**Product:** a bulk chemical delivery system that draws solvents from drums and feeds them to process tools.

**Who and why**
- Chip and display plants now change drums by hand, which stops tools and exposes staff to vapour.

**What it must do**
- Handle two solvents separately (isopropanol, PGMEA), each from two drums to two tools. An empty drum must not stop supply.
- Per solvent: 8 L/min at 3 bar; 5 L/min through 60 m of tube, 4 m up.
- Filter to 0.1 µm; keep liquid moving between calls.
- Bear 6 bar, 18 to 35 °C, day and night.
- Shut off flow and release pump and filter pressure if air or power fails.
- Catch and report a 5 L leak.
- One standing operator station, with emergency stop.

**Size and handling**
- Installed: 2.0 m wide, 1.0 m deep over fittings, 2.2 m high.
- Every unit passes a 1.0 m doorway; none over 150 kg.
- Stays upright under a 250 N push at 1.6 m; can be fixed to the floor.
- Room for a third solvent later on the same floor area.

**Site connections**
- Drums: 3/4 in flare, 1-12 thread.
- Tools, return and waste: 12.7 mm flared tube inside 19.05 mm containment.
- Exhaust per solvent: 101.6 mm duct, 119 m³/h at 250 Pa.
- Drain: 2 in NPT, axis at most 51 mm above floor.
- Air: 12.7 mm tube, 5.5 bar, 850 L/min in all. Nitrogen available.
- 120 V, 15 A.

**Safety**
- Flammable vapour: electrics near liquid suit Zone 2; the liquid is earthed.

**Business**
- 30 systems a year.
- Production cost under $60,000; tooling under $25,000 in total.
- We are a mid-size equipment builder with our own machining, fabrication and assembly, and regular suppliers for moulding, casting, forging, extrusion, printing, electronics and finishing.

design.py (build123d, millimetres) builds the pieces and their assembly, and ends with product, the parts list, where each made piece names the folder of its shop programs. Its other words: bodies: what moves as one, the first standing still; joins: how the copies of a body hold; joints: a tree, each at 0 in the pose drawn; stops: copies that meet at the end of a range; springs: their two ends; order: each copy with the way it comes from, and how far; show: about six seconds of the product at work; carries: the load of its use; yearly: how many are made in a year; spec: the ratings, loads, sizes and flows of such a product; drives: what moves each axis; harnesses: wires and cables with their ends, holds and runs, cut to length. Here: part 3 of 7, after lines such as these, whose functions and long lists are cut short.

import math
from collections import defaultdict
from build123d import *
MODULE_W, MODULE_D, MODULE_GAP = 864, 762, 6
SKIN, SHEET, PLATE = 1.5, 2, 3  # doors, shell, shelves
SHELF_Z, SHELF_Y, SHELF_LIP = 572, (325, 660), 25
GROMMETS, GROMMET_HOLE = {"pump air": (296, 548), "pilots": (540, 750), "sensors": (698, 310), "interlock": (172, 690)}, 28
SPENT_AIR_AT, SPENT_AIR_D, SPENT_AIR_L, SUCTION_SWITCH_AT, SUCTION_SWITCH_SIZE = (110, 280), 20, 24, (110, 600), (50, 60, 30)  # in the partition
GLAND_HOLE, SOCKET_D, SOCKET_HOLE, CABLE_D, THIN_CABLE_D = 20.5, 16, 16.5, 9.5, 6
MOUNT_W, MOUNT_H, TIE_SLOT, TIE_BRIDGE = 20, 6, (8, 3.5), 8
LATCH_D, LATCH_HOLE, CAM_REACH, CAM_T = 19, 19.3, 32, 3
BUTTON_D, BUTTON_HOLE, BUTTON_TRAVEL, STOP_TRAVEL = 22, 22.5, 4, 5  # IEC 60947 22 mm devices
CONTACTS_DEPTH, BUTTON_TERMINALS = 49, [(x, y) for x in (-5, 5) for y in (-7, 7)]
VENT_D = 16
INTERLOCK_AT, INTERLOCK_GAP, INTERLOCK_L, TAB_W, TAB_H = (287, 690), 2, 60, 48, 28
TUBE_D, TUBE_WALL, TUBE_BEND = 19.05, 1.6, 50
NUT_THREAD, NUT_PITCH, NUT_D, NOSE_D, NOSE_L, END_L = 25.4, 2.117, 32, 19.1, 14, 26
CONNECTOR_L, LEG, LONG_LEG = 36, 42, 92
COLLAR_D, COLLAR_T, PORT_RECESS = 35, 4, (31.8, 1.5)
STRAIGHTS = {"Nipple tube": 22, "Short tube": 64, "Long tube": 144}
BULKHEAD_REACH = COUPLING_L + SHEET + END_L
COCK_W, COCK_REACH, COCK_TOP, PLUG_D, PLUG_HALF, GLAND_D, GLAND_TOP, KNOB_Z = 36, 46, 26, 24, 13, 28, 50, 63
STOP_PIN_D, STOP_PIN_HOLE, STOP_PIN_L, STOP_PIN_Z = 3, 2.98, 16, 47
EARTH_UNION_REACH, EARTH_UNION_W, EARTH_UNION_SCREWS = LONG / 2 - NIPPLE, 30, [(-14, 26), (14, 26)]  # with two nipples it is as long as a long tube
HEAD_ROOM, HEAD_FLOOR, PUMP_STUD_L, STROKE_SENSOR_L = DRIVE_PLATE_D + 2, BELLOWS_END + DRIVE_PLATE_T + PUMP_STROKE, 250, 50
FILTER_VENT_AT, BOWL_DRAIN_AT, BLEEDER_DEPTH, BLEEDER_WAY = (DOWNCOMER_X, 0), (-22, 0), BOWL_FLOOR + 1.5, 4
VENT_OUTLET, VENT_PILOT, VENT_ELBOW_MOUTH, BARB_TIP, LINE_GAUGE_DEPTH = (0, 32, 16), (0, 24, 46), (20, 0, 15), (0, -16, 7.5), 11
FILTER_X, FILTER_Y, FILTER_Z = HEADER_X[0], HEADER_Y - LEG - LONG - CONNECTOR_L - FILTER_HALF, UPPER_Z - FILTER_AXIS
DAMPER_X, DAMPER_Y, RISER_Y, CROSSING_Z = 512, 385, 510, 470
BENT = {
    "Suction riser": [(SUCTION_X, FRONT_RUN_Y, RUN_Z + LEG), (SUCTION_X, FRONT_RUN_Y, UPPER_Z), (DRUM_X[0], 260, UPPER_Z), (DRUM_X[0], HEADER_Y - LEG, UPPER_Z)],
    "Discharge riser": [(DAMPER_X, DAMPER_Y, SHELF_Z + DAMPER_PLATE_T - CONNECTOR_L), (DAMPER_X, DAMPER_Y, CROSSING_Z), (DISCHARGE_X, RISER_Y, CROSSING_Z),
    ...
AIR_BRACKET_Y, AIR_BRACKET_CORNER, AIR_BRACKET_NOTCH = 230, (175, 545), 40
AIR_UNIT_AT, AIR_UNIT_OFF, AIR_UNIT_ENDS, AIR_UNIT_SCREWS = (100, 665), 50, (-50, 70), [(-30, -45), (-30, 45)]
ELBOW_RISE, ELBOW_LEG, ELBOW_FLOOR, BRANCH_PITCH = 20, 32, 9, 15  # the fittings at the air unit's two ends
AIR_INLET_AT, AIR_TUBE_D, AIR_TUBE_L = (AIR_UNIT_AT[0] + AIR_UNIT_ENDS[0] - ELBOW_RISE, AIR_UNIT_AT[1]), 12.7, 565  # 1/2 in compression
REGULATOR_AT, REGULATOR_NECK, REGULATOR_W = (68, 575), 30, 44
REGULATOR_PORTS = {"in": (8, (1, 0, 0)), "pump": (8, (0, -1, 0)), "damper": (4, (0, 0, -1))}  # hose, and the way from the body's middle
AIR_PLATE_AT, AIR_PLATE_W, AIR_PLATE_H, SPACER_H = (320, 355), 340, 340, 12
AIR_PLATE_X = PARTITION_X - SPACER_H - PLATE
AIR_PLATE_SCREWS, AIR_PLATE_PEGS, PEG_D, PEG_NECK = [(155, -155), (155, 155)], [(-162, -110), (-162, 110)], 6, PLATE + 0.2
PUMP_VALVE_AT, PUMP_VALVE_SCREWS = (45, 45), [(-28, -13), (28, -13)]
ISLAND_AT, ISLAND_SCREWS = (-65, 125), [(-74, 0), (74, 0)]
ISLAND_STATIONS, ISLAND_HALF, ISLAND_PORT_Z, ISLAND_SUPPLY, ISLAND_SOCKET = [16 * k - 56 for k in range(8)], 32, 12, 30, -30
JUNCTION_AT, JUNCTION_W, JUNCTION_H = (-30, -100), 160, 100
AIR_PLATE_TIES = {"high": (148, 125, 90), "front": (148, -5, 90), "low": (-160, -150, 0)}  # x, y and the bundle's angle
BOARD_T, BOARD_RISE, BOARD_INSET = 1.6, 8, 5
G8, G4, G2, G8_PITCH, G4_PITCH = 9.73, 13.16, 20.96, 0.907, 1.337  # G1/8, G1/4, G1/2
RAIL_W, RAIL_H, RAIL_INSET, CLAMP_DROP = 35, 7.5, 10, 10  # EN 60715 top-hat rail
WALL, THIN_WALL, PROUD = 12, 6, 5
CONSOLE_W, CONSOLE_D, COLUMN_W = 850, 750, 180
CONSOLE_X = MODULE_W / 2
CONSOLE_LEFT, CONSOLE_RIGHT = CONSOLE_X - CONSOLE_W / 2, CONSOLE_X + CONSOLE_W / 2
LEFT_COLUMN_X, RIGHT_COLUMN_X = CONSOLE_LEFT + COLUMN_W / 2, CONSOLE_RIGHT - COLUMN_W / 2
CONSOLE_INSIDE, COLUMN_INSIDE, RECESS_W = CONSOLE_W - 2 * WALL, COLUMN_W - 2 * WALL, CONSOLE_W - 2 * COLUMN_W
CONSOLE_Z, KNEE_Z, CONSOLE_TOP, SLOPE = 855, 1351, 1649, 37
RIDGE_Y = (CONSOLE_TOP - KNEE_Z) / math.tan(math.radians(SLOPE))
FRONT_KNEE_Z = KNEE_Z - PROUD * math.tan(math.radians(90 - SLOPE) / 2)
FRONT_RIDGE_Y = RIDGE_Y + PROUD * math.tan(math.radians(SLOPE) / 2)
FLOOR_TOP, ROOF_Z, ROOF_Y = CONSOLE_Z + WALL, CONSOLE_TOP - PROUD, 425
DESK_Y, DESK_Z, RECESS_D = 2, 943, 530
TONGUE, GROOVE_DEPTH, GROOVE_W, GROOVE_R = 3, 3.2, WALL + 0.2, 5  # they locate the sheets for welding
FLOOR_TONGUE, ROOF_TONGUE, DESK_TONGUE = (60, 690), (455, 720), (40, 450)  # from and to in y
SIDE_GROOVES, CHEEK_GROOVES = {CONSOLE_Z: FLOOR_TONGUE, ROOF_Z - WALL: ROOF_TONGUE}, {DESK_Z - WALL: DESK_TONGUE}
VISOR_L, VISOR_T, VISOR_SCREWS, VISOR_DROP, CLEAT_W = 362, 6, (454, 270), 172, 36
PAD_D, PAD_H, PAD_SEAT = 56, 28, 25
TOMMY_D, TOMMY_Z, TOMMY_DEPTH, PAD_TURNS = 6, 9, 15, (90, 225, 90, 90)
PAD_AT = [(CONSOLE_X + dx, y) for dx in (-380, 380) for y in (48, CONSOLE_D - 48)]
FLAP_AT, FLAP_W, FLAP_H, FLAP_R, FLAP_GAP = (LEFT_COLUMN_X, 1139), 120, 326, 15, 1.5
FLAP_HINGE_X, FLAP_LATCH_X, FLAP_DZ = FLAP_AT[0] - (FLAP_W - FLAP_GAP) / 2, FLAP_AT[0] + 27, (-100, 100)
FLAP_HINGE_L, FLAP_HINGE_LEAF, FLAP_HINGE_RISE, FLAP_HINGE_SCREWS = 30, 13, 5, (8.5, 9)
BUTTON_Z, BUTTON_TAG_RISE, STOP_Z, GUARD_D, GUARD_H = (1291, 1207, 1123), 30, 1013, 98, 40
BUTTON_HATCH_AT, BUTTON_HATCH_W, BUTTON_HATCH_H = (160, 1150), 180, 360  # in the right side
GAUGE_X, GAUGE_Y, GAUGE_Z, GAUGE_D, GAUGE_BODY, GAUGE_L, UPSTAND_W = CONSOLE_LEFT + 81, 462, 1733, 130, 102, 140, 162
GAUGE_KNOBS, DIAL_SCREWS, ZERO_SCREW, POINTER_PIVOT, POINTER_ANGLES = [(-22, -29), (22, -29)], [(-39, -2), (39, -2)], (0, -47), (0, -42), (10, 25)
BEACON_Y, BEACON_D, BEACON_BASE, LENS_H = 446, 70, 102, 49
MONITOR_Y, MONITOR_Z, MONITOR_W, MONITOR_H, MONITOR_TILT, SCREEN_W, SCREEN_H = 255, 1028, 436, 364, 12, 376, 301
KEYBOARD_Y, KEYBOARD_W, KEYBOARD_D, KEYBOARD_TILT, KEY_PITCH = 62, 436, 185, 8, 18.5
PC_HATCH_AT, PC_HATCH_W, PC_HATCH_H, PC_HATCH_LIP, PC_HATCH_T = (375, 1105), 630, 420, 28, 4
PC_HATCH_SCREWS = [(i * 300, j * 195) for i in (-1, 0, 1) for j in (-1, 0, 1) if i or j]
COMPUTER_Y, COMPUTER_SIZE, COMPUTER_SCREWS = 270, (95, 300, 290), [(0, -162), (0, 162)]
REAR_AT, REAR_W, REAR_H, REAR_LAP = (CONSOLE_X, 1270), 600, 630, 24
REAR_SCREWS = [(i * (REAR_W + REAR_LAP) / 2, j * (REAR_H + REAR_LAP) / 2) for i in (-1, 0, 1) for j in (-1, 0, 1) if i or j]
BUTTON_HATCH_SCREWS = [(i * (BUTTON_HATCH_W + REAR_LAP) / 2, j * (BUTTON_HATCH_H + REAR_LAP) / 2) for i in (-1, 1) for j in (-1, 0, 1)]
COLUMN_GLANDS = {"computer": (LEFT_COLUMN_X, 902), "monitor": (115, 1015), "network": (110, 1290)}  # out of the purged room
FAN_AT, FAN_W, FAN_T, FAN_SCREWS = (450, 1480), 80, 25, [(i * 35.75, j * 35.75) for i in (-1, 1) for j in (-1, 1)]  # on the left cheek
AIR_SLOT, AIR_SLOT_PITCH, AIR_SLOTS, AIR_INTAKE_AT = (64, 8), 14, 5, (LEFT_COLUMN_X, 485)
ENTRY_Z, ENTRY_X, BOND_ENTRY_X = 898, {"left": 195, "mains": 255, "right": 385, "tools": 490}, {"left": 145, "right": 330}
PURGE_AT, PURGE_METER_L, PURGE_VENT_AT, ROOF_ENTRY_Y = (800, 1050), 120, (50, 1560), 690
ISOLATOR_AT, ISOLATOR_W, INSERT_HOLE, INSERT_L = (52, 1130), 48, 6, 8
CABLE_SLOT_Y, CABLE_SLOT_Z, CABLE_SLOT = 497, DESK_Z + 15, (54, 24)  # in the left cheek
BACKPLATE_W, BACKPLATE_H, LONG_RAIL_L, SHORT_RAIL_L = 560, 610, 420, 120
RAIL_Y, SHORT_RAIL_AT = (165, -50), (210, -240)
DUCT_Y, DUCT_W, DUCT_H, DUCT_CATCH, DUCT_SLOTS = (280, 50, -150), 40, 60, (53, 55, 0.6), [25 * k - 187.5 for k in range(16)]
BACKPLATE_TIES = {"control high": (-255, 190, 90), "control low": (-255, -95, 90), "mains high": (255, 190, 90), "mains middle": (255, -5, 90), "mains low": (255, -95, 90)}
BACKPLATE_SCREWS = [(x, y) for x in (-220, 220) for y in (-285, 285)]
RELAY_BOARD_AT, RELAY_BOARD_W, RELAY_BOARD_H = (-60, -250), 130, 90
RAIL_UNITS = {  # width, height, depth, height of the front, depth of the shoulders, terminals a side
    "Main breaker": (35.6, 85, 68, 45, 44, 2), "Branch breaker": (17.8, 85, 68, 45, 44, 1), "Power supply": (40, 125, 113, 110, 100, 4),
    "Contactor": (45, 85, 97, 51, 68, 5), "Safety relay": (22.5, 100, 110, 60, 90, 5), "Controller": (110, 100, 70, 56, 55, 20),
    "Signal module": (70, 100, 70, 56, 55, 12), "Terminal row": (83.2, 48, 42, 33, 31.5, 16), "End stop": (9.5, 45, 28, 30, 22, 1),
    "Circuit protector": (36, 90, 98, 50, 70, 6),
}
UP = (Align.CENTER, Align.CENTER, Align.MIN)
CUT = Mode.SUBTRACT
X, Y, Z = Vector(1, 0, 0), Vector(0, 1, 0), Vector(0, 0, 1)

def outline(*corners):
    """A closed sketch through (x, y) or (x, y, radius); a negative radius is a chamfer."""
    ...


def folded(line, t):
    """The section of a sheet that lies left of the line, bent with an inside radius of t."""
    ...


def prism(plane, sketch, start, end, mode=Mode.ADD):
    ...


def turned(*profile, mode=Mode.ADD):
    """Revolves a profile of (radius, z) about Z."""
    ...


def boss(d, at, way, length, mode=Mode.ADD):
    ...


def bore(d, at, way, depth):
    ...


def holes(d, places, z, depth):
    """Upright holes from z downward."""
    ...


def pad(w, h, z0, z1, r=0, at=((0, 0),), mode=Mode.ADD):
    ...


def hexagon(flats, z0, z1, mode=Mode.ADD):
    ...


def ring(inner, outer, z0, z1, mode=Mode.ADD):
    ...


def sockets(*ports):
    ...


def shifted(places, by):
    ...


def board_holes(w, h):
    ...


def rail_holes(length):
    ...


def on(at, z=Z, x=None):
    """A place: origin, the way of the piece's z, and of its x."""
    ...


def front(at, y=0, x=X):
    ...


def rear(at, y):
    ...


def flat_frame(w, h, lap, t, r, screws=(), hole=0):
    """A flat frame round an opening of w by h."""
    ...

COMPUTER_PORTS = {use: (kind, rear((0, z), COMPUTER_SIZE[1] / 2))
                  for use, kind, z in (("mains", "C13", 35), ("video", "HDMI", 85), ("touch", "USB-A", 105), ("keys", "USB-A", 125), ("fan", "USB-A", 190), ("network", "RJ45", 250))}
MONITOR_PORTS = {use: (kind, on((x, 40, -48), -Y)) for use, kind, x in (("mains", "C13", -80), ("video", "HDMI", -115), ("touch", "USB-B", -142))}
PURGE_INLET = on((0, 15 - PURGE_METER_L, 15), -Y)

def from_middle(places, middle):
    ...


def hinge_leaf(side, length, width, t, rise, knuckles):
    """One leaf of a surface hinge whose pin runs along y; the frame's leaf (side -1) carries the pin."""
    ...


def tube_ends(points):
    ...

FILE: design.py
def make_vent_valve():
    """Open without pilot air: it lets the filter's air and pressure off to the waste line"""
    with BuildPart() as part:
        boss(G8, (0, 0, 0), -Z, 10)
        hexagon(17, 0, 4)
        pad(30, 30, 4, 28, 3)
        turned((0, 28), (15, 28), (15, 56, 2), (0, 56))
        for d, hose, mouth in ((14, 6, VENT_OUTLET), (9, 4, VENT_PILOT)):
            boss(d, mouth, -Y, mouth[1])
            bore(hose, mouth, -Y, 10)
        bore(BLEEDER_WAY, VENT_OUTLET, -Y, VENT_OUTLET[1])
        bore(BLEEDER_WAY + 1, -Z * 10, Z, VENT_OUTLET[2] + 13)
    return part.part


def make_vent_elbow():
    leg, _, rise = VENT_ELBOW_MOUTH
    with BuildPart() as part:
        boss(G8, -Z * 8, Z, rise + 15)
        hexagon(12, 0, 4)
        boss(12, VENT_ELBOW_MOUTH, -X, leg)
        bore(6, VENT_ELBOW_MOUTH, -X, 10)
        bore(BLEEDER_WAY, VENT_ELBOW_MOUTH, -X, leg)
        bore(BLEEDER_WAY + 1, -Z * 8, Z, rise + 11)
    return part.part


def make_line_gauge():
    with BuildPart() as part:
        turned((0, -10), (G4 / 2, -10), (G4 / 2, 6), (20, 6), (20, 24), (7, 24), (7, 30), (25, 30, 3), (25, 54, 1), (23, 54), (23, 52), (0, 52))
        hexagon(19, 0, 6)
    return part.part


# Sensors, air units and electrics

def make_proximity_sensor():
    with BuildPart() as part:
        turned((0, 0), (4, 0), (4, 38), (3.4, 38), (3.4, STROKE_SENSOR_L), (0, STROKE_SENSOR_L))
    return part.part


def make_interlock_sensor():
    with BuildPart() as part:
        turned((0, 0), (6, 0), (6, 45), (5.3, 45), (5.3, INTERLOCK_L), (0, INTERLOCK_L))
    return part.part


def make_suction_switch():
    """It feels the wet bay through the stud that carries it."""
    w, h, depth = SUCTION_SWITCH_SIZE
    with BuildPart() as part:
        pad(w, h, 0, depth, 4)
        boss(SOCKET_D, (0, 0, 0), -Z, 12)
        bore(4, (0, 0, 0), -Z, 12)
    return part.part


def make_leak_sensor():
    with BuildPart() as part:
        turned((0, -65), (5, -60), (5, -20), (6, -20), (6, PLATE), (0, PLATE))
        hexagon(17, PLATE, PLATE + 6)
        boss(10, (0, 0, PLATE), Z, 20)
    return part.part


def make_drum_sensor():
    """Clips over a tube that runs along y."""
    with BuildPart() as part:
        pad(30, 22, -8, 30, 3)
        bore(TUBE_D, (0, -11, 0), Y, 22)
        pad(TUBE_D - 0.8, 22, -8, 0, mode=CUT)
    return part.part


def make_push_fitting(thread, flats, tube, length, screwed=6):
    with BuildPart() as part:
        boss(thread, (0, 0, 0), -Z, screwed)
        hexagon(flats, 0, length / 2)
        boss(flats - 1, (0, 0, 0), Z, length)
        holes(tube, [(0, 0)], length, 0.7 * length)
        Hole(0.3 * tube)
    return part.part


def make_push_elbow():
    with BuildPart() as part:
        boss(G4, (0, 0, -8), Z, 30)
        hexagon(17, 0, 5)
        boss(14, (0, 0, 15), X, 24)
        bore(8, (8, 0, 15), X, 16)
        bore(5, (0, 0, 15), X, 8)
        bore(6, (0, 0, -8), Z, 26)
    return part.part


def make_pump_throttle():
    with BuildPart() as part:
        add(make_push_elbow())
        turned((0, 22), (3, 22), (3, 32), (6, 32), (6, 39, 1), (0, 39))
        hexagon(10, 22, 25)  # locks the needle
    return part.part


def air_unit_elbow():
    """G1/2, for a leg toward +x."""
    boss(G2, (0, 0, 0), -Z, 10)
    hexagon(24, 0, 8)
    pad(22, 22, 8, ELBOW_RISE + 11, 3)
    bore(12, -Z * 10, Z, ELBOW_RISE + 16)


def make_inlet_fitting():
    mouth = (ELBOW_LEG, 0, ELBOW_RISE)
    with BuildPart() as part:
        air_unit_elbow()
        boss(21, mouth, -X, ELBOW_LEG - ELBOW_FLOOR)
        bore(AIR_TUBE_D, mouth, -X, ELBOW_LEG - ELBOW_FLOOR)
        bore(10, mouth, -X, ELBOW_LEG)
    return part.part


def make_push_branch():
    """To two 8 mm hoses."""
    with BuildPart() as part:
        air_unit_elbow()
        pad(ELBOW_LEG - 7, 2 * BRANCH_PITCH, ELBOW_RISE - 8, ELBOW_RISE + 8, 2, [((ELBOW_LEG + 7) / 2, 0)])
        for side in (-1, 1):
            bore(8, (ELBOW_LEG, side * BRANCH_PITCH / 2, ELBOW_RISE), -X, ELBOW_LEG - ELBOW_FLOOR)
        bore(11, Z * ELBOW_RISE, X, ELBOW_FLOOR + 5)
    return part.part


def make_screw_plug(thread, flats, length, screwed):
    """A silencer or a breather."""
    with BuildPart() as part:
        turned((0, -screwed), (thread / 2, -screwed), (thread / 2, 0), (flats / 2 - 0.5, 0), (flats / 2 - 1, length, 1), (0, length))
        hexagon(flats, 0, 3)
    return part.part


def make_air_bulkhead():
    with BuildPart() as part:
        boss(20, (0, 0, -28), Z, 44)
        hexagon(24, 0, 7)
        hexagon(22, 12, 29)
        Hole(AIR_TUBE_D / 2)
    return part.part


def make_tube_nut():  # with its ferrules
    with BuildPart() as part:
        add(make_nut(AIR_TUBE_D, 24, 17))
        bore(20, (0, 0, 0), Z, 12)
    return part.part


def make_air_pipe():
    with BuildPart() as part:
        ring(AIR_TUBE_D - 2.4, AIR_TUBE_D, 0, AIR_TUBE_L)
    return part.part


def tie_bridges(bridges):
    """Pairs of slots for cable ties."""
    with BuildSketch() as sketch, Locations(*[Pos(x, y) * Rot(0, 0, angle) for x, y, angle in bridges]), GridLocations(0, TIE_BRIDGE + TIE_SLOT[1], 1, 2):
        Rectangle(*TIE_SLOT)
    extrude(sketch.sketch, amount=-PLATE, mode=CUT)


def make_air_plate():
    with BuildPart() as part:
        pad(AIR_PLATE_W, AIR_PLATE_H, -PLATE, 0, 6)
        holes(5.5, AIR_PLATE_SCREWS, 0, PLATE)
        with BuildSketch(), Locations(*shifted(AIR_PLATE_PEGS, (-10, 0))):
            SlotCenterToCenter(22, PEG_D + 0.2)
        extrude(amount=-PLATE, mode=CUT)
        holes(5, shifted(ISLAND_SCREWS, ISLAND_AT), 0, PLATE)
        holes(4, shifted(PUMP_VALVE_SCREWS, PUMP_VALVE_AT), 0, PLATE)
        tie_bridges(AIR_PLATE_TIES.values())
        holes(3, shifted(board_holes(JUNCTION_W, JUNCTION_H), JUNCTION_AT), 0, PLATE)
    return part.part


def make_air_unit():
    """Lockable valve and filter-regulator on one bracket; the air runs toward +x."""
    inlet, outlet = AIR_UNIT_ENDS
    with BuildPart() as part:
        pad(60, 110, 0, PLATE, 5, [(-15, 0)])
        pad(14, 56, 0, AIR_UNIT_OFF)
        pad(-inlet, 50, AIR_UNIT_OFF - 25, AIR_UNIT_OFF + 25, 4, [(inlet / 2, 0)])
        boss(36, (inlet / 2, 0, AIR_UNIT_OFF), Z, 40)
        pad(10, 48, AIR_UNIT_OFF + 40, AIR_UNIT_OFF + 56, 3, [(inlet / 2, 0)])
        bore(7, (inlet, 16, AIR_UNIT_OFF + 48), X, 40)  # for the padlock
        pad(outlet, 60, AIR_UNIT_OFF - 35, AIR_UNIT_OFF + 35, 4, [(outlet / 2, 0)])
        for d, way, length in ((46, Y, 100), (58, -Y, 132), (14, -Y, 147), (14, Z, 45)):  # knob, bowl, drain, the gauge's stem
            boss(d, (outlet / 2, 0, AIR_UNIT_OFF), way, length)
        boss(42, (outlet / 2, 0, AIR_UNIT_OFF + 40), Z, 22)  # gauge
        bore(G2, (inlet, 0, AIR_UNIT_OFF), X, 14)
        bore(G2, (outlet, 0, AIR_UNIT_OFF), -X, 14)
        bore(12, (inlet, 0, AIR_UNIT_OFF), X, outlet - inlet)
        holes(5.5, AIR_UNIT_SCREWS, PLATE, PLATE)
    return part.part


def regulator_port(use):
    way = Vector(REGULATOR_PORTS[use][1])
    return on(way * (REGULATOR_W / 2) - Z * (PLATE + REGULATOR_W / 2), way)


def make_pump_regulator():
    """Its neck passes the bracket; its gauge lies in its knob."""
    neck = REGULATOR_NECK / 2
    with BuildPart() as part:
        pad(REGULATOR_W, REGULATOR_W, -PLATE - REGULATOR_W, -PLATE, 4)
        turned((0, -PLATE), (neck, -PLATE), (neck, 10), (neck - 1, 10), (neck - 1, 45, 1), (neck - 3, 45), (neck - 3, 43), (0, 43))
        for use, (hose, way) in REGULATOR_PORTS.items():
            bore(hose, regulator_port(use).position, -Vector(way), 14)
    return part.part


PUMP_VALVE_PORTS = [(x, side) for side in (-1, 1) for x in (-11.25, 11.25)]  # supply, exhaust and the two heads: x, and the side in y


def make_pump_valve():
    with BuildPart() as part:
        pad(86, 35, 0, 22, 1, [(4.5, 0)])
        pad(29, 29, 0, 22, 2, [(62, 0)])
        pad(22, 28, 1, 21, 2, [(62, 28)])
        boss(14, (76, 0, 11), X, 8)
        for x, side in PUMP_VALVE_PORTS:
            bore(G4, (x, side * 17.5, 11), -Y * side, 10)
        holes(4.3, PUMP_VALVE_SCREWS, 22, 22)
    return part.part


def make_pilot_island():
    with BuildPart() as part:
        pad(162, 40, 0, PLATE, 4)
        pad(134, 2 * ISLAND_HALF, 0, 24, 2)
        pad(15, 56, 24, 52, 1.5, [(x, 0) for x in ISLAND_STATIONS])
        for x in ISLAND_STATIONS:
            bore(4, (x, ISLAND_HALF, ISLAND_PORT_Z), -Y, 12)
        bore(8, (ISLAND_SUPPLY, -ISLAND_HALF, ISLAND_PORT_Z), Y, 16)
        holes(5.5, ISLAND_SCREWS, PLATE, PLATE)
    return part.part


def make_panel_socket(inside):
    """A socket or a hose fitting with an M16 thread for the wall."""
    with BuildPart() as part:
        turned((0, -12), (SOCKET_D / 2, -12), (SOCKET_D / 2, 0), (7, 0), (7, 14), (inside / 2, 14), (inside / 2, 2), (0, 2))
        hexagon(19, 0, 2)
    return part.part


def make_tie_mount():
    with BuildPart() as part:
        pad(MOUNT_W, MOUNT_W, 0, 2)
        pad(10, TIE_BRIDGE, 2, MOUNT_H)
        pad(5.5, TIE_BRIDGE, 2, MOUNT_H - 2, mode=CUT)
    return part.part


def make_grommet(bundle):
    r = GROMMET_HOLE / 2
    with BuildPart() as part:
        turned((r - 3.5, -4), (r - 1, -4), (r + 1.5, 0), (r, 0), (r, SHEET), (r + 3, SHEET), (r + 3, SHEET + 3, 1.5), (r - 3.5, SHEET + 3), (bundle / 2, SHEET), (bundle / 2, 0))
    return part.part


def make_blanking_plug():
    with BuildPart() as part:
        turned((0, -10), (10, -10), (10, 0), (14, 0), (14, 2), (11.5, 2), (11.5, 14, -1.5), (0, 14))
        hexagon(24, 2, 12)
    return part.part


def make_cable_gland(cable):
    with BuildPart() as part:
        turned((cable / 2, -18), (10, -18), (10, 0), (11.5, 0), (11.5, 26, 5), (cable / 2, 26))
        hexagon(24, 0, 5)
        hexagon(24, 10, 19)
    return part.part


def bare_board(w, h):
    with BuildPart() as part:
        pad(w, h, 0, BOARD_T, 2)
        holes(3.2, board_holes(w, h), BOARD_T, BOARD_T)
    return part.part


def make_junction_board():
    return bare_board(JUNCTION_W, JUNCTION_H)


def make_relay_board():
    return bare_board(RELAY_BOARD_W, RELAY_BOARD_H)


def make_board_standoff():
    with BuildPart() as part:
        hexagon(5.5, 0, BOARD_RISE)
        boss(3, (0, 0, 0), -Z, 6)
        holes(3, [(0, 0)], BOARD_RISE, 6)
    return part.part


def make_rail(length):
    half = [(13.5, 0), (13.5, RAIL_H - 1), (RAIL_W / 2, RAIL_H - 1), (RAIL_W / 2, RAIL_H), (12.5, RAIL_H), (12.5, 1)]
    with BuildPart() as part:
        prism(Plane.YZ, outline(*half, *[(-y, z) for y, z in half[::-1]]), -length / 2, length / 2)
        holes(4.5, rail_holes(length), 1, 1)
    return part.part


def make_rail_unit(name, *ports):
    """A case whose lips hold a rail along x, with a row of terminals above and below."""
    w, h, depth, nose, shoulder, ways = RAIL_UNITS[name]
    with BuildPart() as part:
        pad(w, h, 2, RAIL_H + shoulder)
        pad(w, nose, 2, RAIL_H + depth)
        pad(w, 32, 2, RAIL_H, mode=CUT)
        pad(w, RAIL_W + 0.1, RAIL_H - 1.05, RAIL_H, mode=CUT)
        with Locations((0, 0, RAIL_H + shoulder - CLAMP_DROP)), GridLocations(w / ways, h, ways, 2):
            Box(0.7 * w / ways, 16, 6, mode=CUT)
        sockets(*ports)
    return part.part


def make_wire_duct():
    low, high, barb = DUCT_CATCH
    with BuildPart() as part:
        pad(LONG_RAIL_L, DUCT_W, 0, DUCT_H)
        pad(LONG_RAIL_L, DUCT_W - 3, 2, DUCT_H, mode=CUT)
        pad(LONG_RAIL_L, 2 * barb, low, high, at=[(0, -DUCT_W / 2), (0, DUCT_W / 2)], mode=CUT)
        pad(12, DUCT_W, 14, DUCT_H, at=[(x, 0) for x in DUCT_SLOTS], mode=CUT)
        holes(4.5, rail_holes(LONG_RAIL_L), 2, 2)
    return part.part


def make_duct_cover():
    (low, high, barb), side = DUCT_CATCH, DUCT_W / 2
    half = [(side, DUCT_H), (side, high), (side - barb, high), (side, low), (side + 1.5, low), (side + 1.5, DUCT_H + 1.5)]
    with BuildPart() as part:
        prism(Plane.YZ, outline(*half, *[(-y, z) for y, z in half[::-1]]), -LONG_RAIL_L / 2, LONG_RAIL_L / 2)
    return part.part


def make_backplate():
    with BuildPart() as part:
        pad(BACKPLATE_W, BACKPLATE_H, -PLATE, 0, 6)
        holes(5.5, BACKPLATE_SCREWS, 0, PLATE)
        holes(4, [p for y in RAIL_Y + DUCT_Y for p in shifted(rail_holes(LONG_RAIL_L), (0, y))] + shifted(rail_holes(SHORT_RAIL_L), SHORT_RAIL_AT), 0, PLATE)
        holes(3, shifted(board_holes(RELAY_BOARD_W, RELAY_BOARD_H), RELAY_BOARD_AT), 0, PLATE)
        tie_bridges(BACKPLATE_TIES.values())
    return part.part


def make_computer():
    w, d, h = COMPUTER_SIZE
    with BuildPart() as part:
        pad(w, d, 0, h, 4)
        pad(w - 20, d + 44, 0, PLATE, 4)
        holes(5.5, COMPUTER_SCREWS, PLATE, PLATE)
        with BuildSketch(Plane.XZ.offset(d / 2)):
            with Locations((0, 70)), GridLocations(0, 10, 1, 8):
                Rectangle(64, 4)
            with Locations((-20, 205)):
                Rectangle(14, 128)
            with Locations((20, 255)):
                Circle(7)
        extrude(amount=-2, mode=CUT)
        sockets(*COMPUTER_PORTS.values())
    return part.part


def make_fan():
    with BuildPart() as part:
        pad(FAN_W, FAN_W, 0, FAN_T, 4)
        ring(32, FAN_W - 4, 0, FAN_T, CUT)
        with BuildSketch(), PolarLocations(FAN_W / 3, 4, 45):
            Rectangle(FAN_W / 3, 4)
        extrude(amount=3)
        holes(4.5, FAN_SCREWS, FAN_T, FAN_T)
    return part.part


# Console: sides and cheeks are drawn in (y, z), fronts and backs in (x, z), floors in (x, y)

def grooves(sheets, z):
    """Stopped grooves for the tongues of level sheets, each named by its underside."""
    for level, (start, finish) in sheets.items():
        pad(finish - start + 2 * GROOVE_R + 2, GROOVE_W, z, z + GROOVE_DEPTH, GROOVE_R, [((start + finish) / 2, level + WALL / 2)], CUT)


def tongues(width, span):
    pad(width + 2 * TONGUE, span[1] - span[0], 0, WALL, at=[(CONSOLE_X, sum(span) / 2)])


def air_slots(at):
    with BuildSketch() as sketch, Locations(at), GridLocations(0, AIR_SLOT_PITCH, 1, AIR_SLOTS):
        SlotOverall(*AIR_SLOT)
    extrude(sketch.sketch, amount=WALL, mode=CUT)


def console_side():
    extrude(outline((0, CONSOLE_Z), (CONSOLE_D, CONSOLE_Z), (CONSOLE_D, CONSOLE_TOP, 3), (RIDGE_Y, CONSOLE_TOP, 12), (0, KNEE_Z, 12)), amount=WALL)


def make_console_right_side():
    with BuildPart() as part:
        console_side()
        grooves(SIDE_GROOVES, 0)
        pad(BUTTON_HATCH_W, BUTTON_HATCH_H, 0, WALL, 10, [BUTTON_HATCH_AT], CUT)
        holes(INSERT_HOLE, shifted(BUTTON_HATCH_SCREWS, BUTTON_HATCH_AT), WALL, WALL)
    return part.part


def make_button_cover():
    with BuildPart() as part:
        pad(BUTTON_HATCH_W + 2 * REAR_LAP, BUTTON_HATCH_H + 2 * REAR_LAP, 0, THIN_WALL, 10)
        holes(5.5, BUTTON_HATCH_SCREWS, THIN_WALL, THIN_WALL)
    return part.part


def make_button_gasket():
    return flat_frame(BUTTON_HATCH_W, BUTTON_HATCH_H, REAR_LAP, 2, 10, BUTTON_HATCH_SCREWS, 6)


def make_console_left_side():
    with BuildPart() as part:
        console_side()
        grooves(SIDE_GROOVES, WALL - GROOVE_DEPTH)
        pad(PC_HATCH_W, PC_HATCH_H, 0, PC_HATCH_T, 10, [PC_HATCH_AT], CUT)
        pad(PC_HATCH_W - 2 * PC_HATCH_LIP, PC_HATCH_H - 2 * PC_HATCH_LIP, 0, WALL, 10, [PC_HATCH_AT], CUT)
        holes(5, shifted(PC_HATCH_SCREWS, PC_HATCH_AT), WALL, WALL)
    return part.part


def make_computer_hatch():
    with BuildPart() as part:
        pad(PC_HATCH_W - 1, PC_HATCH_H - 1, 0, PC_HATCH_T, 9.5)
        holes(5.5, PC_HATCH_SCREWS, PC_HATCH_T, PC_HATCH_T)
    return part.part


def console_cheek():
    nose, back, eaves = PROUD + WALL, RECESS_D + WALL, ROOF_Z - WALL
    extrude(outline((0, CONSOLE_Z), (nose, CONSOLE_Z), (nose, FLOOR_TOP), (back, FLOOR_TOP), (back, eaves), (ROOF_Y, eaves), (ROOF_Y, CONSOLE_TOP),
                    (RIDGE_Y, CONSOLE_TOP, 12), (0, KNEE_Z, 12)), amount=WALL)


def make_cheek():
    with BuildPart() as part:
        console_cheek()
        grooves(CHEEK_GROOVES, 0)
    return part.part


def make_left_cheek():
    with BuildPart() as part:
        console_cheek()
        grooves(CHEEK_GROOVES, WALL - GROOVE_DEPTH)
        pad(*CABLE_SLOT, 0, WALL, 8, [(CABLE_SLOT_Y, CABLE_SLOT_Z)], CUT)
        air_slots(FAN_AT)
        holes(4, shifted(FAN_SCREWS, FAN_AT), WALL, WALL)
    return part.part


def make_column_back():  # shuts the purged room off from the computer's column
    top = ROOF_Z - WALL
    with BuildPart() as part:
        pad(COLUMN_INSIDE, top - FLOOR_TOP, 0, WALL, at=[(LEFT_COLUMN_X, (top + FLOOR_TOP) / 2)])
        holes(GLAND_HOLE, COLUMN_GLANDS.values(), WALL, WALL)
    return part.part


def column_front(t):
    """Front, slope and the start of the roof, bent hot from one strip."""
    line = [(ROOF_Y, ROOF_Z), (FRONT_RIDGE_Y, ROOF_Z), (PROUD, FRONT_KNEE_Z), (PROUD, CONSOLE_Z)]
    prism(Plane.YZ, folded(line, t), -COLUMN_INSIDE / 2, COLUMN_INSIDE / 2)


def flap_hinge_screws(side):
    across, along = FLAP_HINGE_SCREWS
    return [(FLAP_HINGE_X + side * across, FLAP_AT[1] + dz + k * along) for dz in FLAP_DZ for k in (-1, 1)]

def make_left_column_front():
    with BuildPart() as part:
        column_front(WALL)
        with BuildSketch(Plane.XZ):
            with Locations((0, FLAP_AT[1])):
                RectangleRounded(FLAP_W, FLAP_H, FLAP_R)
            with Locations(*shifted(flap_hinge_screws(-1), (-LEFT_COLUMN_X, 0))):
                Circle(3.4 / 2)
        extrude(amount=-PROUD - WALL, mode=CUT)
    return part.part


def make_right_column_front():
    with BuildPart() as part:
        column_front(THIN_WALL)
        for z in (*BUTTON_Z, STOP_Z):
            bore(BUTTON_HOLE, (0, PROUD, z), Y, THIN_WALL)
    return part.part


def make_console_floor():
    left, right, nose = CONSOLE_LEFT + WALL, CONSOLE_RIGHT - WALL, PROUD + WALL
    with BuildPart() as part:
        extrude(outline((left, nose), (right - COLUMN_INSIDE, nose), (right - COLUMN_INSIDE, PROUD + THIN_WALL), (right, PROUD + THIN_WALL), (right, CONSOLE_D), (left, CONSOLE_D)), amount=WALL)
        tongues(CONSOLE_INSIDE, FLOOR_TONGUE)
        holes(12, PAD_AT, WALL, WALL)
        holes(5, shifted(COMPUTER_SCREWS, (LEFT_COLUMN_X, COMPUTER_Y)), WALL, WALL)
        air_slots(AIR_INTAKE_AT)
    return part.part


def make_console_roof():
    with BuildPart() as part:
        pad(CONSOLE_INSIDE, CONSOLE_D - ROOF_Y, 0, WALL, at=[(CONSOLE_X, (CONSOLE_D + ROOF_Y) / 2)])
        pad(RECESS_W, 44, 0, WALL, at=[(CONSOLE_X, ROOF_Y)])  # reaches the visor
        tongues(CONSOLE_INSIDE, ROOF_TONGUE)
        holes(BUTTON_HOLE, [(RIGHT_COLUMN_X, BEACON_Y)], WALL, WALL)
        holes(GLAND_HOLE, [(GAUGE_X, ROOF_ENTRY_Y)], WALL, WALL)  # the gauge's cable
    return part.part


def make_console_back():
    top = ROOF_Z - WALL
    with BuildPart() as part:
        pad(CONSOLE_INSIDE, top - FLOOR_TOP, 0, WALL, at=[(CONSOLE_X, (top + FLOOR_TOP) / 2)])
        pad(REAR_W, REAR_H, 0, WALL, 10, [REAR_AT], CUT)
        entries = [(x, ENTRY_Z) for x in (*ENTRY_X.values(), *BOND_ENTRY_X.values())]
        for d, places in ((INSERT_HOLE, shifted(REAR_SCREWS, REAR_AT)), (GLAND_HOLE, entries), (BUTTON_HOLE, [ISOLATOR_AT]), (G4, [PURGE_AT]), (VENT_D, [PURGE_VENT_AT])):
            holes(d, places, WALL, WALL)
    return part.part


def make_rear_cover():
    with BuildPart() as part:
        pad(REAR_W + 2 * REAR_LAP, REAR_H + 2 * REAR_LAP, 0, THIN_WALL, 10)
        holes(5.5, REAR_SCREWS, THIN_WALL, THIN_WALL)
    return part.part


def make_rear_gasket():
    return flat_frame(REAR_W, REAR_H, REAR_LAP, 2, 10, REAR_SCREWS, 6)


def make_recess_back():
    top = ROOF_Z - WALL
    with BuildPart() as part:
        pad(RECESS_W, top - FLOOR_TOP, 0, WALL, at=[(0, (top + FLOOR_TOP) / 2)])
    return part.part


def make_desk():
    with BuildPart() as part:
        pad(RECESS_W, RECESS_D - DESK_Y, 0, WALL, at=[(CONSOLE_X, (RECESS_D + DESK_Y) / 2)])
        tongues(RECESS_W, DESK_TONGUE)
    return part.part


def make_apron():
    with BuildPart() as part:
        Box(RECESS_W, DESK_Z - WALL - CONSOLE_Z, WALL, align=(Align.CENTER, Align.MIN, Align.MAX))
    return part.part


def make_visor():
    with BuildPart() as part:
        pad(RECESS_W - 1, VISOR_L, -VISOR_T, 0, 3, [(0, VISOR_DROP - VISOR_L / 2)])
        with GridLocations(*VISOR_SCREWS, 2, 2):
            Hole(6.6 / 2)
    return part.part


def make_visor_cleat():
    with BuildPart() as part:
        pad(CLEAT_W, VISOR_SCREWS[1] + 40, -WALL, 0, at=[((RECESS_W - VISOR_SCREWS[0] - CLEAT_W) / 2, 0)])
        with GridLocations(0, VISOR_SCREWS[1], 1, 2):
            Hole(6 / 2)
    return part.part


def make_console_door():
    with BuildPart() as part:
        pad(FLAP_W - 2 * FLAP_GAP, FLAP_H - 2 * FLAP_GAP, -WALL, 0, FLAP_R - FLAP_GAP)
        holes(LATCH_HOLE, [(FLAP_LATCH_X - FLAP_AT[0], dz) for dz in FLAP_DZ], 0, WALL)
        holes(3.4, from_middle(flap_hinge_screws(1), FLAP_AT), 0, WALL)
    return part.part


def make_door_stop():
    with BuildPart() as part:
        pad(22, FLAP_H - 40, -WALL, 0, 2)
    return part.part


def make_small_hinge_leaf(side):
    across, along = FLAP_HINGE_SCREWS
    with BuildPart() as part:
        add(hinge_leaf(side, FLAP_HINGE_L, FLAP_HINGE_LEAF, FLAP_HINGE_RISE, FLAP_HINGE_RISE, 3))
        holes(3, [(side * across, k * along) for k in (-1, 1)], 4.5, 4.5)
    return part.part


def make_backplate_boss():
    with BuildPart() as part:
        ring(5, 25, 0, SPACER_H)
    return part.part


def make_console_pad():
    with BuildPart() as part:
        turned((0, 0), (PAD_D / 2, 0, 1), (PAD_D / 2, PAD_H, 1.5), (19, PAD_H), (19, PAD_SEAT), (0, PAD_SEAT))
        Hole(12 / 2)
        bore(TOMMY_D, (PAD_D / 2, 0, TOMMY_Z), -X, TOMMY_DEPTH)  # for a tommy bar
    return part.part


def make_upstand():
    r, foot = UPSTAND_W / 2, ROOF_Z - GAUGE_Z
    with BuildPart() as part:
        with BuildSketch():
            Circle(r)
            add(outline((-r, 0), (-r, foot + PROUD), (WALL - r, foot + PROUD), (WALL - r, foot), (r, foot), (r, 0)))
            Circle(GAUGE_BODY / 2 + 0.5, mode=CUT)
        extrude(amount=-WALL)
    return part.part


def make_gauge_case():
    with BuildPart() as part:
        turned((0, -GAUGE_L), (GAUGE_BODY / 2 - 2, -GAUGE_L, 4), (GAUGE_BODY / 2 - 2, -30), (GAUGE_BODY / 2, -30), (GAUGE_BODY / 2, 0), (GAUGE_D / 2, 0), (GAUGE_D / 2, 8, 2), (57, 16, 2),
               (52, 16), (52, 2), (0, 2))
    return part.part


def make_gauge_dial():
    with BuildPart() as part:
        boss(104, (0, 0, 2), Z, 2)
        with BuildSketch(Plane.XY.offset(4)):
            Circle(52)
            with Locations((0, -16)):
                Rectangle(110, 80, align=(Align.CENTER, Align.MIN), mode=CUT)
        extrude(amount=8)  # mask over the movement
        with BuildSketch(Plane.XY.offset(4)), Locations(POINTER_PIVOT), PolarLocations(66, 21, 56, 68, endpoint=True):
            Rectangle(7, 0.7)
        extrude(amount=-0.4, mode=CUT)
    return part.part


def make_gauge_pointer():
    with BuildPart() as part:
        prism(Plane.XY, outline((-1.2, 30), (1.2, 30), (0.5, 68), (-0.5, 68)), 4, 5)
    return part.part


def make_gauge_glass():
    with BuildPart() as part:
        boss(104, (0, 0, 12), Z, 3)
    return part.part


def make_gauge_knob(d):
    with BuildPart() as part:
        turned((0, 0), (d / 2, 0), (d / 2, 10, 2), (0, 10))
    return part.part


def make_gauge_screw():
    with BuildPart() as part:
        turned((0, 0), (3, 0), (3, 2, 1), (0, 2))
        pad(6, 0.8, 1, 2, mode=CUT)
    return part.part


def make_beacon_base():
    with BuildPart() as part:
        turned((0, -22), (BUTTON_D / 2, -22), (BUTTON_D / 2, 0), (BEACON_D / 2, 0), (BEACON_D / 2, BEACON_BASE, 1), (0, BEACON_BASE))  # its leads are potted in the stud
    return part.part


def make_beacon_lens():
    with BuildPart() as part:
        turned((BEACON_D / 2 - 4, 0), (BEACON_D / 2, 0, 1.5), (BEACON_D / 2, LENS_H, 1.5), (BEACON_D / 2 - 4, LENS_H))
    return part.part


def make_beacon_cap():
    with BuildPart() as part:
        turned((0, 0), (BEACON_D / 2, 0), (BEACON_D / 2, 9, 5), (0, 9))
    return part.part


def make_button_body(bezel):
    with BuildPart() as part:
        turned((0, -15), (BUTTON_D / 2, -15), (BUTTON_D / 2, 0), (bezel / 2, 0), (bezel / 2, 11, 2), (12.1, 11), (12.1, 1), (0, 1))
    return part.part


def make_button_cap(rise):
    with BuildPart() as part:
        turned((0, 1 + BUTTON_TRAVEL), (12, 1 + BUTTON_TRAVEL), (12, rise, 1.5), (0, rise))
    return part.part


def make_blue_cap():
    with BuildPart() as part:
        turned((0, 1 + BUTTON_TRAVEL), (12, 1 + BUTTON_TRAVEL), (12, 15.5), (15, 15.5), (15, 25, 2), (8, 25), (7, 24), (0, 24))
    return part.part


def make_button_contacts():
    with BuildPart() as part:
        pad(29.5, 29.5, -21, -15, 2)
        pad(9.7, 38, -CONTACTS_DEPTH, -21, at=[(-5, 0), (5, 0)])
        pad(4.5, 4.5, -CONTACTS_DEPTH, 8 - CONTACTS_DEPTH, at=BUTTON_TERMINALS, mode=CUT)
    return part.part


def make_stop_head():
    with BuildPart() as part:
        turned((0, 1 + STOP_TRAVEL), (12, 1 + STOP_TRAVEL), (12, 21), (21, 21, 1.5), (21, 38, 9), (0, 38))
    return part.part


def make_stop_guard():
    r = GUARD_D / 2
    with BuildPart() as part:
        turned((BUTTON_HOLE / 2, 0), (r - 3, 0), (r, GUARD_H, 1.5), (r - 5, GUARD_H, 1.5), (r - 7, 14), (31, 14), (29, 1.5), (BUTTON_HOLE / 2, 1.5))
    return part.part


def make_isolator_front():
    with BuildPart() as part:
        pad(ISOLATOR_W, ISOLATOR_W, 0, 7, 4)
        boss(BUTTON_D, (0, 0, 0), -Z, 21)
    return part.part


def make_isolator_handle():
    with BuildPart() as part:
        turned((0, 7), (20, 7), (20, 14, 2), (0, 14))
        prism(Plane.YZ, outline((-20, 14), (20, 14), (17, 34, 4), (-17, 34, 4)), -5, 5)
        bore(7, (-5, 0, 24), X, 10)  # for the padlock
    return part.part


def make_isolator_contacts():
    with BuildPart() as part:
        pad(36, 38, -60, -21, 2)
        with Locations((0, 0, -41)), GridLocations(10, 38, 2, 2):
            Box(6, 16, 6, mode=CUT)
    return part.part


def make_purge_meter():
    """The nitrogen enters below and leaves by the stud that carries it"""
    with BuildPart() as part:
        pad(25, PURGE_METER_L, 0, 30, 2, [(0, PURGE_INLET.position.Y + PURGE_METER_L / 2)])
        boss(G4, (0, 0, 0), -Z, WALL)
        boss(14, (0, PURGE_INLET.position.Y + 22, 30), Z, 18)  # needle valve
        bore(G4, PURGE_INLET.position, Y, 10)
        bore(6, PURGE_INLET.position, Y, PURGE_METER_L - 10)
        bore(5, (0, 0, -WALL), Z, WALL + PURGE_INLET.position.Z)
    return part.part


def make_monitor_case():
    """Its face lies on z = 0, its lower edge on y = 0."""
    middle = [(0, MONITOR_H / 2)]
    with BuildPart() as part:
        pad(MONITOR_W, MONITOR_H, -36, 0, 12, middle)
        fillet(part.edges().group_by(Axis.Z)[-1], 5)
        pad(MONITOR_W - 90, MONITOR_H - 80, -60, -36, 20, middle)
        pad(SCREEN_W, SCREEN_H, -5, 0, at=middle, mode=CUT)
        pad(SCREEN_W + 12, SCREEN_H + 12, -5, -2.7, at=middle, mode=CUT)  # the glass runs on under the bezel
        sockets(*MONITOR_PORTS.values())
    return part.part


def make_monitor_screen():
    with BuildPart() as part:
        pad(SCREEN_W + 8, SCREEN_H + 8, -5, -3, at=[(0, MONITOR_H / 2)])
    return part.part


MONITOR_ON_STAND = Location((0, 0, MONITOR_Z - DESK_Z), (90 - MONITOR_TILT, 0, 0))


def make_monitor_stand():
    with BuildPart() as part:
        pad(260, 200, 0, 22, 40, [(0, 95)])
        fillet(part.edges().group_by(Axis.Z)[-1], 10)
        prism(Plane.YZ, outline((50, 22), (150, 22), (135, 230, 20), (70, 230)), -55, 55)
        with Locations(MONITOR_ON_STAND):
            add(make_monitor_case(), mode=CUT)
    return part.part


KEY_DECK = Location((0, 0, 18), (KEYBOARD_TILT, 0, 0))
KEY_ROWS = [  # widths in keys from the front row back; a negative width is a gap
    [1.5, 1, 1.5, 7, 1.5, 1, 1.5, -0.25, 1, 1, 1, -0.25, 2, 1, 1],
    [2.25, *[1] * 10, 2.75, -1.25, 1, -1.25, 1, 1, 1, 1],
    [1.75, *[1] * 11, 2.25, -3.5, 1, 1, 1, 1],
    [1.5, *[1] * 12, 1.5, -0.25, 1, 1, 1, -0.25, 1, 1, 1, 1],
    [*[1] * 13, 2, -0.25, 1, 1, 1, -0.25, 1, 1, 1, 1],
    [1, -1, 1, 1, 1, 1, -0.5, 1, 1, 1, 1, -0.5, 1, 1, 1, 1, -0.25, 1, 1, 1, -0.25, 1, 1, 1, 1],
]


def make_keyboard():
    back = KEY_DECK.position.Z + KEYBOARD_D * math.tan(math.radians(KEYBOARD_TILT))
    with BuildPart() as part:
        prism(Plane.YZ, outline((14, 0), (KEYBOARD_D, 0), (KEYBOARD_D, back, 3), (0, KEY_DECK.position.Z, 3), (0, 9)), -KEYBOARD_W / 2, KEYBOARD_W / 2)
        keys = defaultdict(list)
        for row, widths in enumerate(KEY_ROWS):
            for k, width in enumerate(widths):
                before = sum(map(abs, widths[:k])) - sum(map(abs, widths)) / 2
                keys[width].append(((before + width / 2) * KEY_PITCH, 36 + row * KEY_PITCH + 8 * (row == 5)))
        with BuildSketch(Plane(KEY_DECK).offset(-1)):
            for width in [w for w in keys if w > 0]:
                with Locations(*keys[width]):
                    Rectangle(width * KEY_PITCH - 4, KEY_PITCH - 4)
        extrude(amount=7)
    return part.part


def make_keyboard_bar():
    with BuildPart() as part:
        pad(134, 14, 0, 7, 5, [(0, KEYBOARD_D - 14)])
        fillet(part.edges().group_by(Axis.Z)[-1], 3)
    return part.part


# Standard parts

def make_cap_screw(d, length):  # ISO 4762
    head, key = {3: (5.5, 2.5), 4: (7, 3), 5: (8.5, 4), 8: (13, 6)}[d]
    with BuildPart() as part:
        turned((0, -length), (d / 2, -length), (d / 2, 0), (head / 2, 0), (head / 2, d), (0, d))
        hexagon(key, d / 2, d, CUT)
    return part.part


def make_button_screw(d, length):  # ISO 7380
    head, high, key = {4: (7.6, 2.2, 2.5), 5: (9.5, 2.75, 3)}[d]
    with BuildPart() as part:
        with BuildSketch(Plane.XZ):
            with BuildLine():
                Polyline((0.2 * head, high), (0, high), (0, -length), (d / 2, -length), (d / 2, 0), (head / 2, 0), (head / 2, 0.15 * high))
                RadiusArc((head / 2, 0.15 * high), (0.2 * head, high), -0.55 * head)
            make_face()
        revolve(axis=Axis.Z)
        hexagon(key, 0.4 * high, high, CUT)
    return part.part


def make_sunk_screw(length):  # ISO 10642 M5
    with BuildPart() as part:
        turned((0, -length), (2.5, -length), (2.5, -3.1), (5.6, 0), (0, 0))
        hexagon(3, -2.2, 0, CUT)
    return part.part


def make_slotted_screw(d, length, head, high):
    with BuildPart() as part:
        turned((0, -length), (d / 2, -length), (d / 2, 0), (head / 2, 0), (head / 2, high, 0.6 * high), (0, high))
        pad(head, d / 4, 0.6 * high, high, mode=CUT)
    return part.part


def make_insert():  # M5, set with heat
    with BuildPart() as part:
        ring(5, INSERT_HOLE, -INSERT_L, 0)
    return part.part


def make_rod(d, length):
    with BuildPart() as part:
        boss(d, (0, 0, 0), -Z, length)
    return part.part


def make_stop_pin():  # ISO 2338
    with BuildPart() as part:
        Cylinder(STOP_PIN_D / 2, STOP_PIN_L, align=UP)
    return part.part


def make_set_screw(d, length):  # ISO 4026
    with BuildPart() as part:
        add(make_rod(d, length))
        hexagon(d / 2, -2.5, 0, CUT)
    return part.part


def make_weld_stud(d, length):  # ISO 13918 PT
    with BuildPart() as part:
        turned((0, 0), (d / 2 + 0.75, 0), (d / 2 + 0.75, 0.8), (d / 2, 0.8), (d / 2, length), (0, length))
    return part.part


def make_nut(d, flats, high, flange=0):
    with BuildPart() as part:
        hexagon(flats, 0, high)
        if flange:
            Cylinder(flange / 2, 1.2, align=UP)
        Hole(d / 2)
    return part.part


def make_clinch_nut():  # M4
    with BuildPart() as part:
        turned((2, -0.9), (2.7, -0.9), (2.7, 0), (3.95, 0), (3.95, 2), (2, 2))
    return part.part


def make_sleeve(inner, outer, length):
    """A coil spring at its fitted length, a washer or a ring nut."""
    with BuildPart() as part:
        ring(inner, outer, 0, length)
    return part.part


def make_o_ring(inner, cord):
    with BuildPart() as part:
        Torus((inner + cord) / 2, cord / 2)
    return part.part


# Where the copies stand, in the order in which they are fitted. Moves lead from a copy's place outward.

PLACES, BODIES = defaultdict(list), defaultdict(list, frame=[])
ORDER, JOINS, JOINTS, STOPS, DRIVES, SPRINGS, BENCHES, FLARES, HARNESSES = ([] for _ in range(9))
OUT = -Y * 900  # through the front opening
MODULES = {"left": Location((-MODULE_W - MODULE_GAP / 2, 0, 0)), "right": Location((MODULE_GAP / 2, 0, 0))}
FLIP = Rot(180, 0, 0)
AIR_PLATE, BACKPLATE = on((AIR_PLATE_X, *AIR_PLATE_AT), -X, -Y), rear(REAR_AT, RECESS_D + WALL + SPACER_H + PLATE)
AIR_UNIT, REGULATOR = front(AIR_UNIT_AT, AIR_BRACKET_Y), front(REGULATOR_AT, AIR_BRACKET_Y)
AIR_INLET, AIR_OUTLET = (AIR_UNIT * on((x, 0, AIR_UNIT_OFF), way, -Z) for x, way in zip(AIR_UNIT_ENDS, (-X, X)))
FILTER, DAMPER = Pos(FILTER_X, FILTER_Y, FILTER_Z), Pos(DAMPER_X, DAMPER_Y, SHELF_Z)


def xyz(vector):
    return [round(v, 4) + 0 for v in vector]


def point(at, x=0, y=0, z=0):
    return (at * Pos(x, y, z)).position


def along(at, length=1):
    return point(at, z=length) - at.position


def spots(at, places, z=0):
    return [at * Pos(x, y, z) for x, y in places]


def copy_of(name, at, body=None):
    PLACES[name].append(at)
    copy = f"{name}-{len(PLACES[name])}"
    if body:
        BODIES[body].append(copy)
    return copy


def put(steps, copies, *moves):
    steps.append({"put": list(copies), **({"path": [xyz(move) for move in moves]} if moves else {})})


def fit(steps, name, at, *moves, body=None):
    put(steps, [copy := copy_of(name, at, body)], *moves)
    return copy


def fit_all(steps, name, places, *moves, out=40, body=None):
    """Copies that come in together along their own z."""
    put(steps, copies := [copy_of(name, at, body) for at in places], along(places[0], out), *moves)
    return copies


def bring(steps, label, bench, *moves):
    """Fits what was built aside."""
    BENCHES.append(label)
    label = f"{label} {BENCHES.count(label)}"
    steps.append({"group": label, "steps": bench})
    put(steps, ["@" + label], *moves)


def join(how, copies, *others):
    JOINS.extend([copy, other, how] for copy in ([copies] if isinstance(copies, str) else copies) for other in others)
    return copies


def joint(name, kind, at, span, carrier="frame", **more):
    JOINTS.append({"name": name, "type": kind, "on": carrier, "moves": name, "at": xyz(at.position), "axis": xyz(along(at)), "range": span, **more})


def stop(name, at, *between):
    STOPS.append({"joint": name, "at": at, "between": list(between)})


def spring(copy, at, length, lower, upper):
    SPRINGS.append({"copy": copy, "from": [lower, xyz(at.position)], "to": [upper, xyz(point(at, z=length))]})


def fit_tube(steps, name, at, *moves):
    """The nuts go on first, then the ends are flared. A nipple is too short for the flaring clamp, and comes with its nuts."""
    points = BENT.get(name) or [(0, 0, 0), (0, 0, STRAIGHTS[name])]
    tube, ends = copy_of(name, at * Pos(*points[0])), [at * end for end in tube_ends(points)]
    FLARES.extend((tube, point(end, z=-NOSE_L)) for end in ends)
    if name == "Nipple tube":
        put(steps, [tube, *(copy_of("Union nut", end) for end in ends)], *moves)
    else:
        put(bench := [], [tube])
        for end in ends:
            fit_all(bench, "Flare nut", [end], out=-40)
        bring(steps, "tube", bench, *moves)
    return tube


def seat_flares():
    """Each flare is pushed tight over its fitting's nose before the nut is drawn up."""
    legs = {"Connector": [Z * 0], "Elbow": [Z * LEG, X * LEG], "Long elbow": [Z * LEG, X * LONG_LEG], "Tee": [Z * LEG, -Z * LEG, X * LEG],
            "Hand valve body": [X * COCK_REACH, -X * COCK_REACH], "Earthing union": [X * EARTH_UNION_REACH, -X * EARTH_UNION_REACH], "Drum bulkhead": [-Z * BULKHEAD_REACH], "Outlet bulkhead": [-Z * BULKHEAD_REACH]}
    noses = [(f"{name}-{k + 1}", point(at, *leg)) for name in legs for k, at in enumerate(PLACES[name]) for leg in legs[name]]
    for tube, mouth in FLARES:
        join("press", tube, min(noses, key=lambda nose: (nose[1] - mouth).length)[0])


def fit_connector(steps, at, mouth, way, *moves):
    port = at * on(mouth, way)
    put(steps, [copy_of("Connector", port * Pos(0, 0, CONNECTOR_L)), copy_of("Port ring", port * Pos(0, 0, PORT_RECESS[1] / 2))], along(port, 50), *moves)
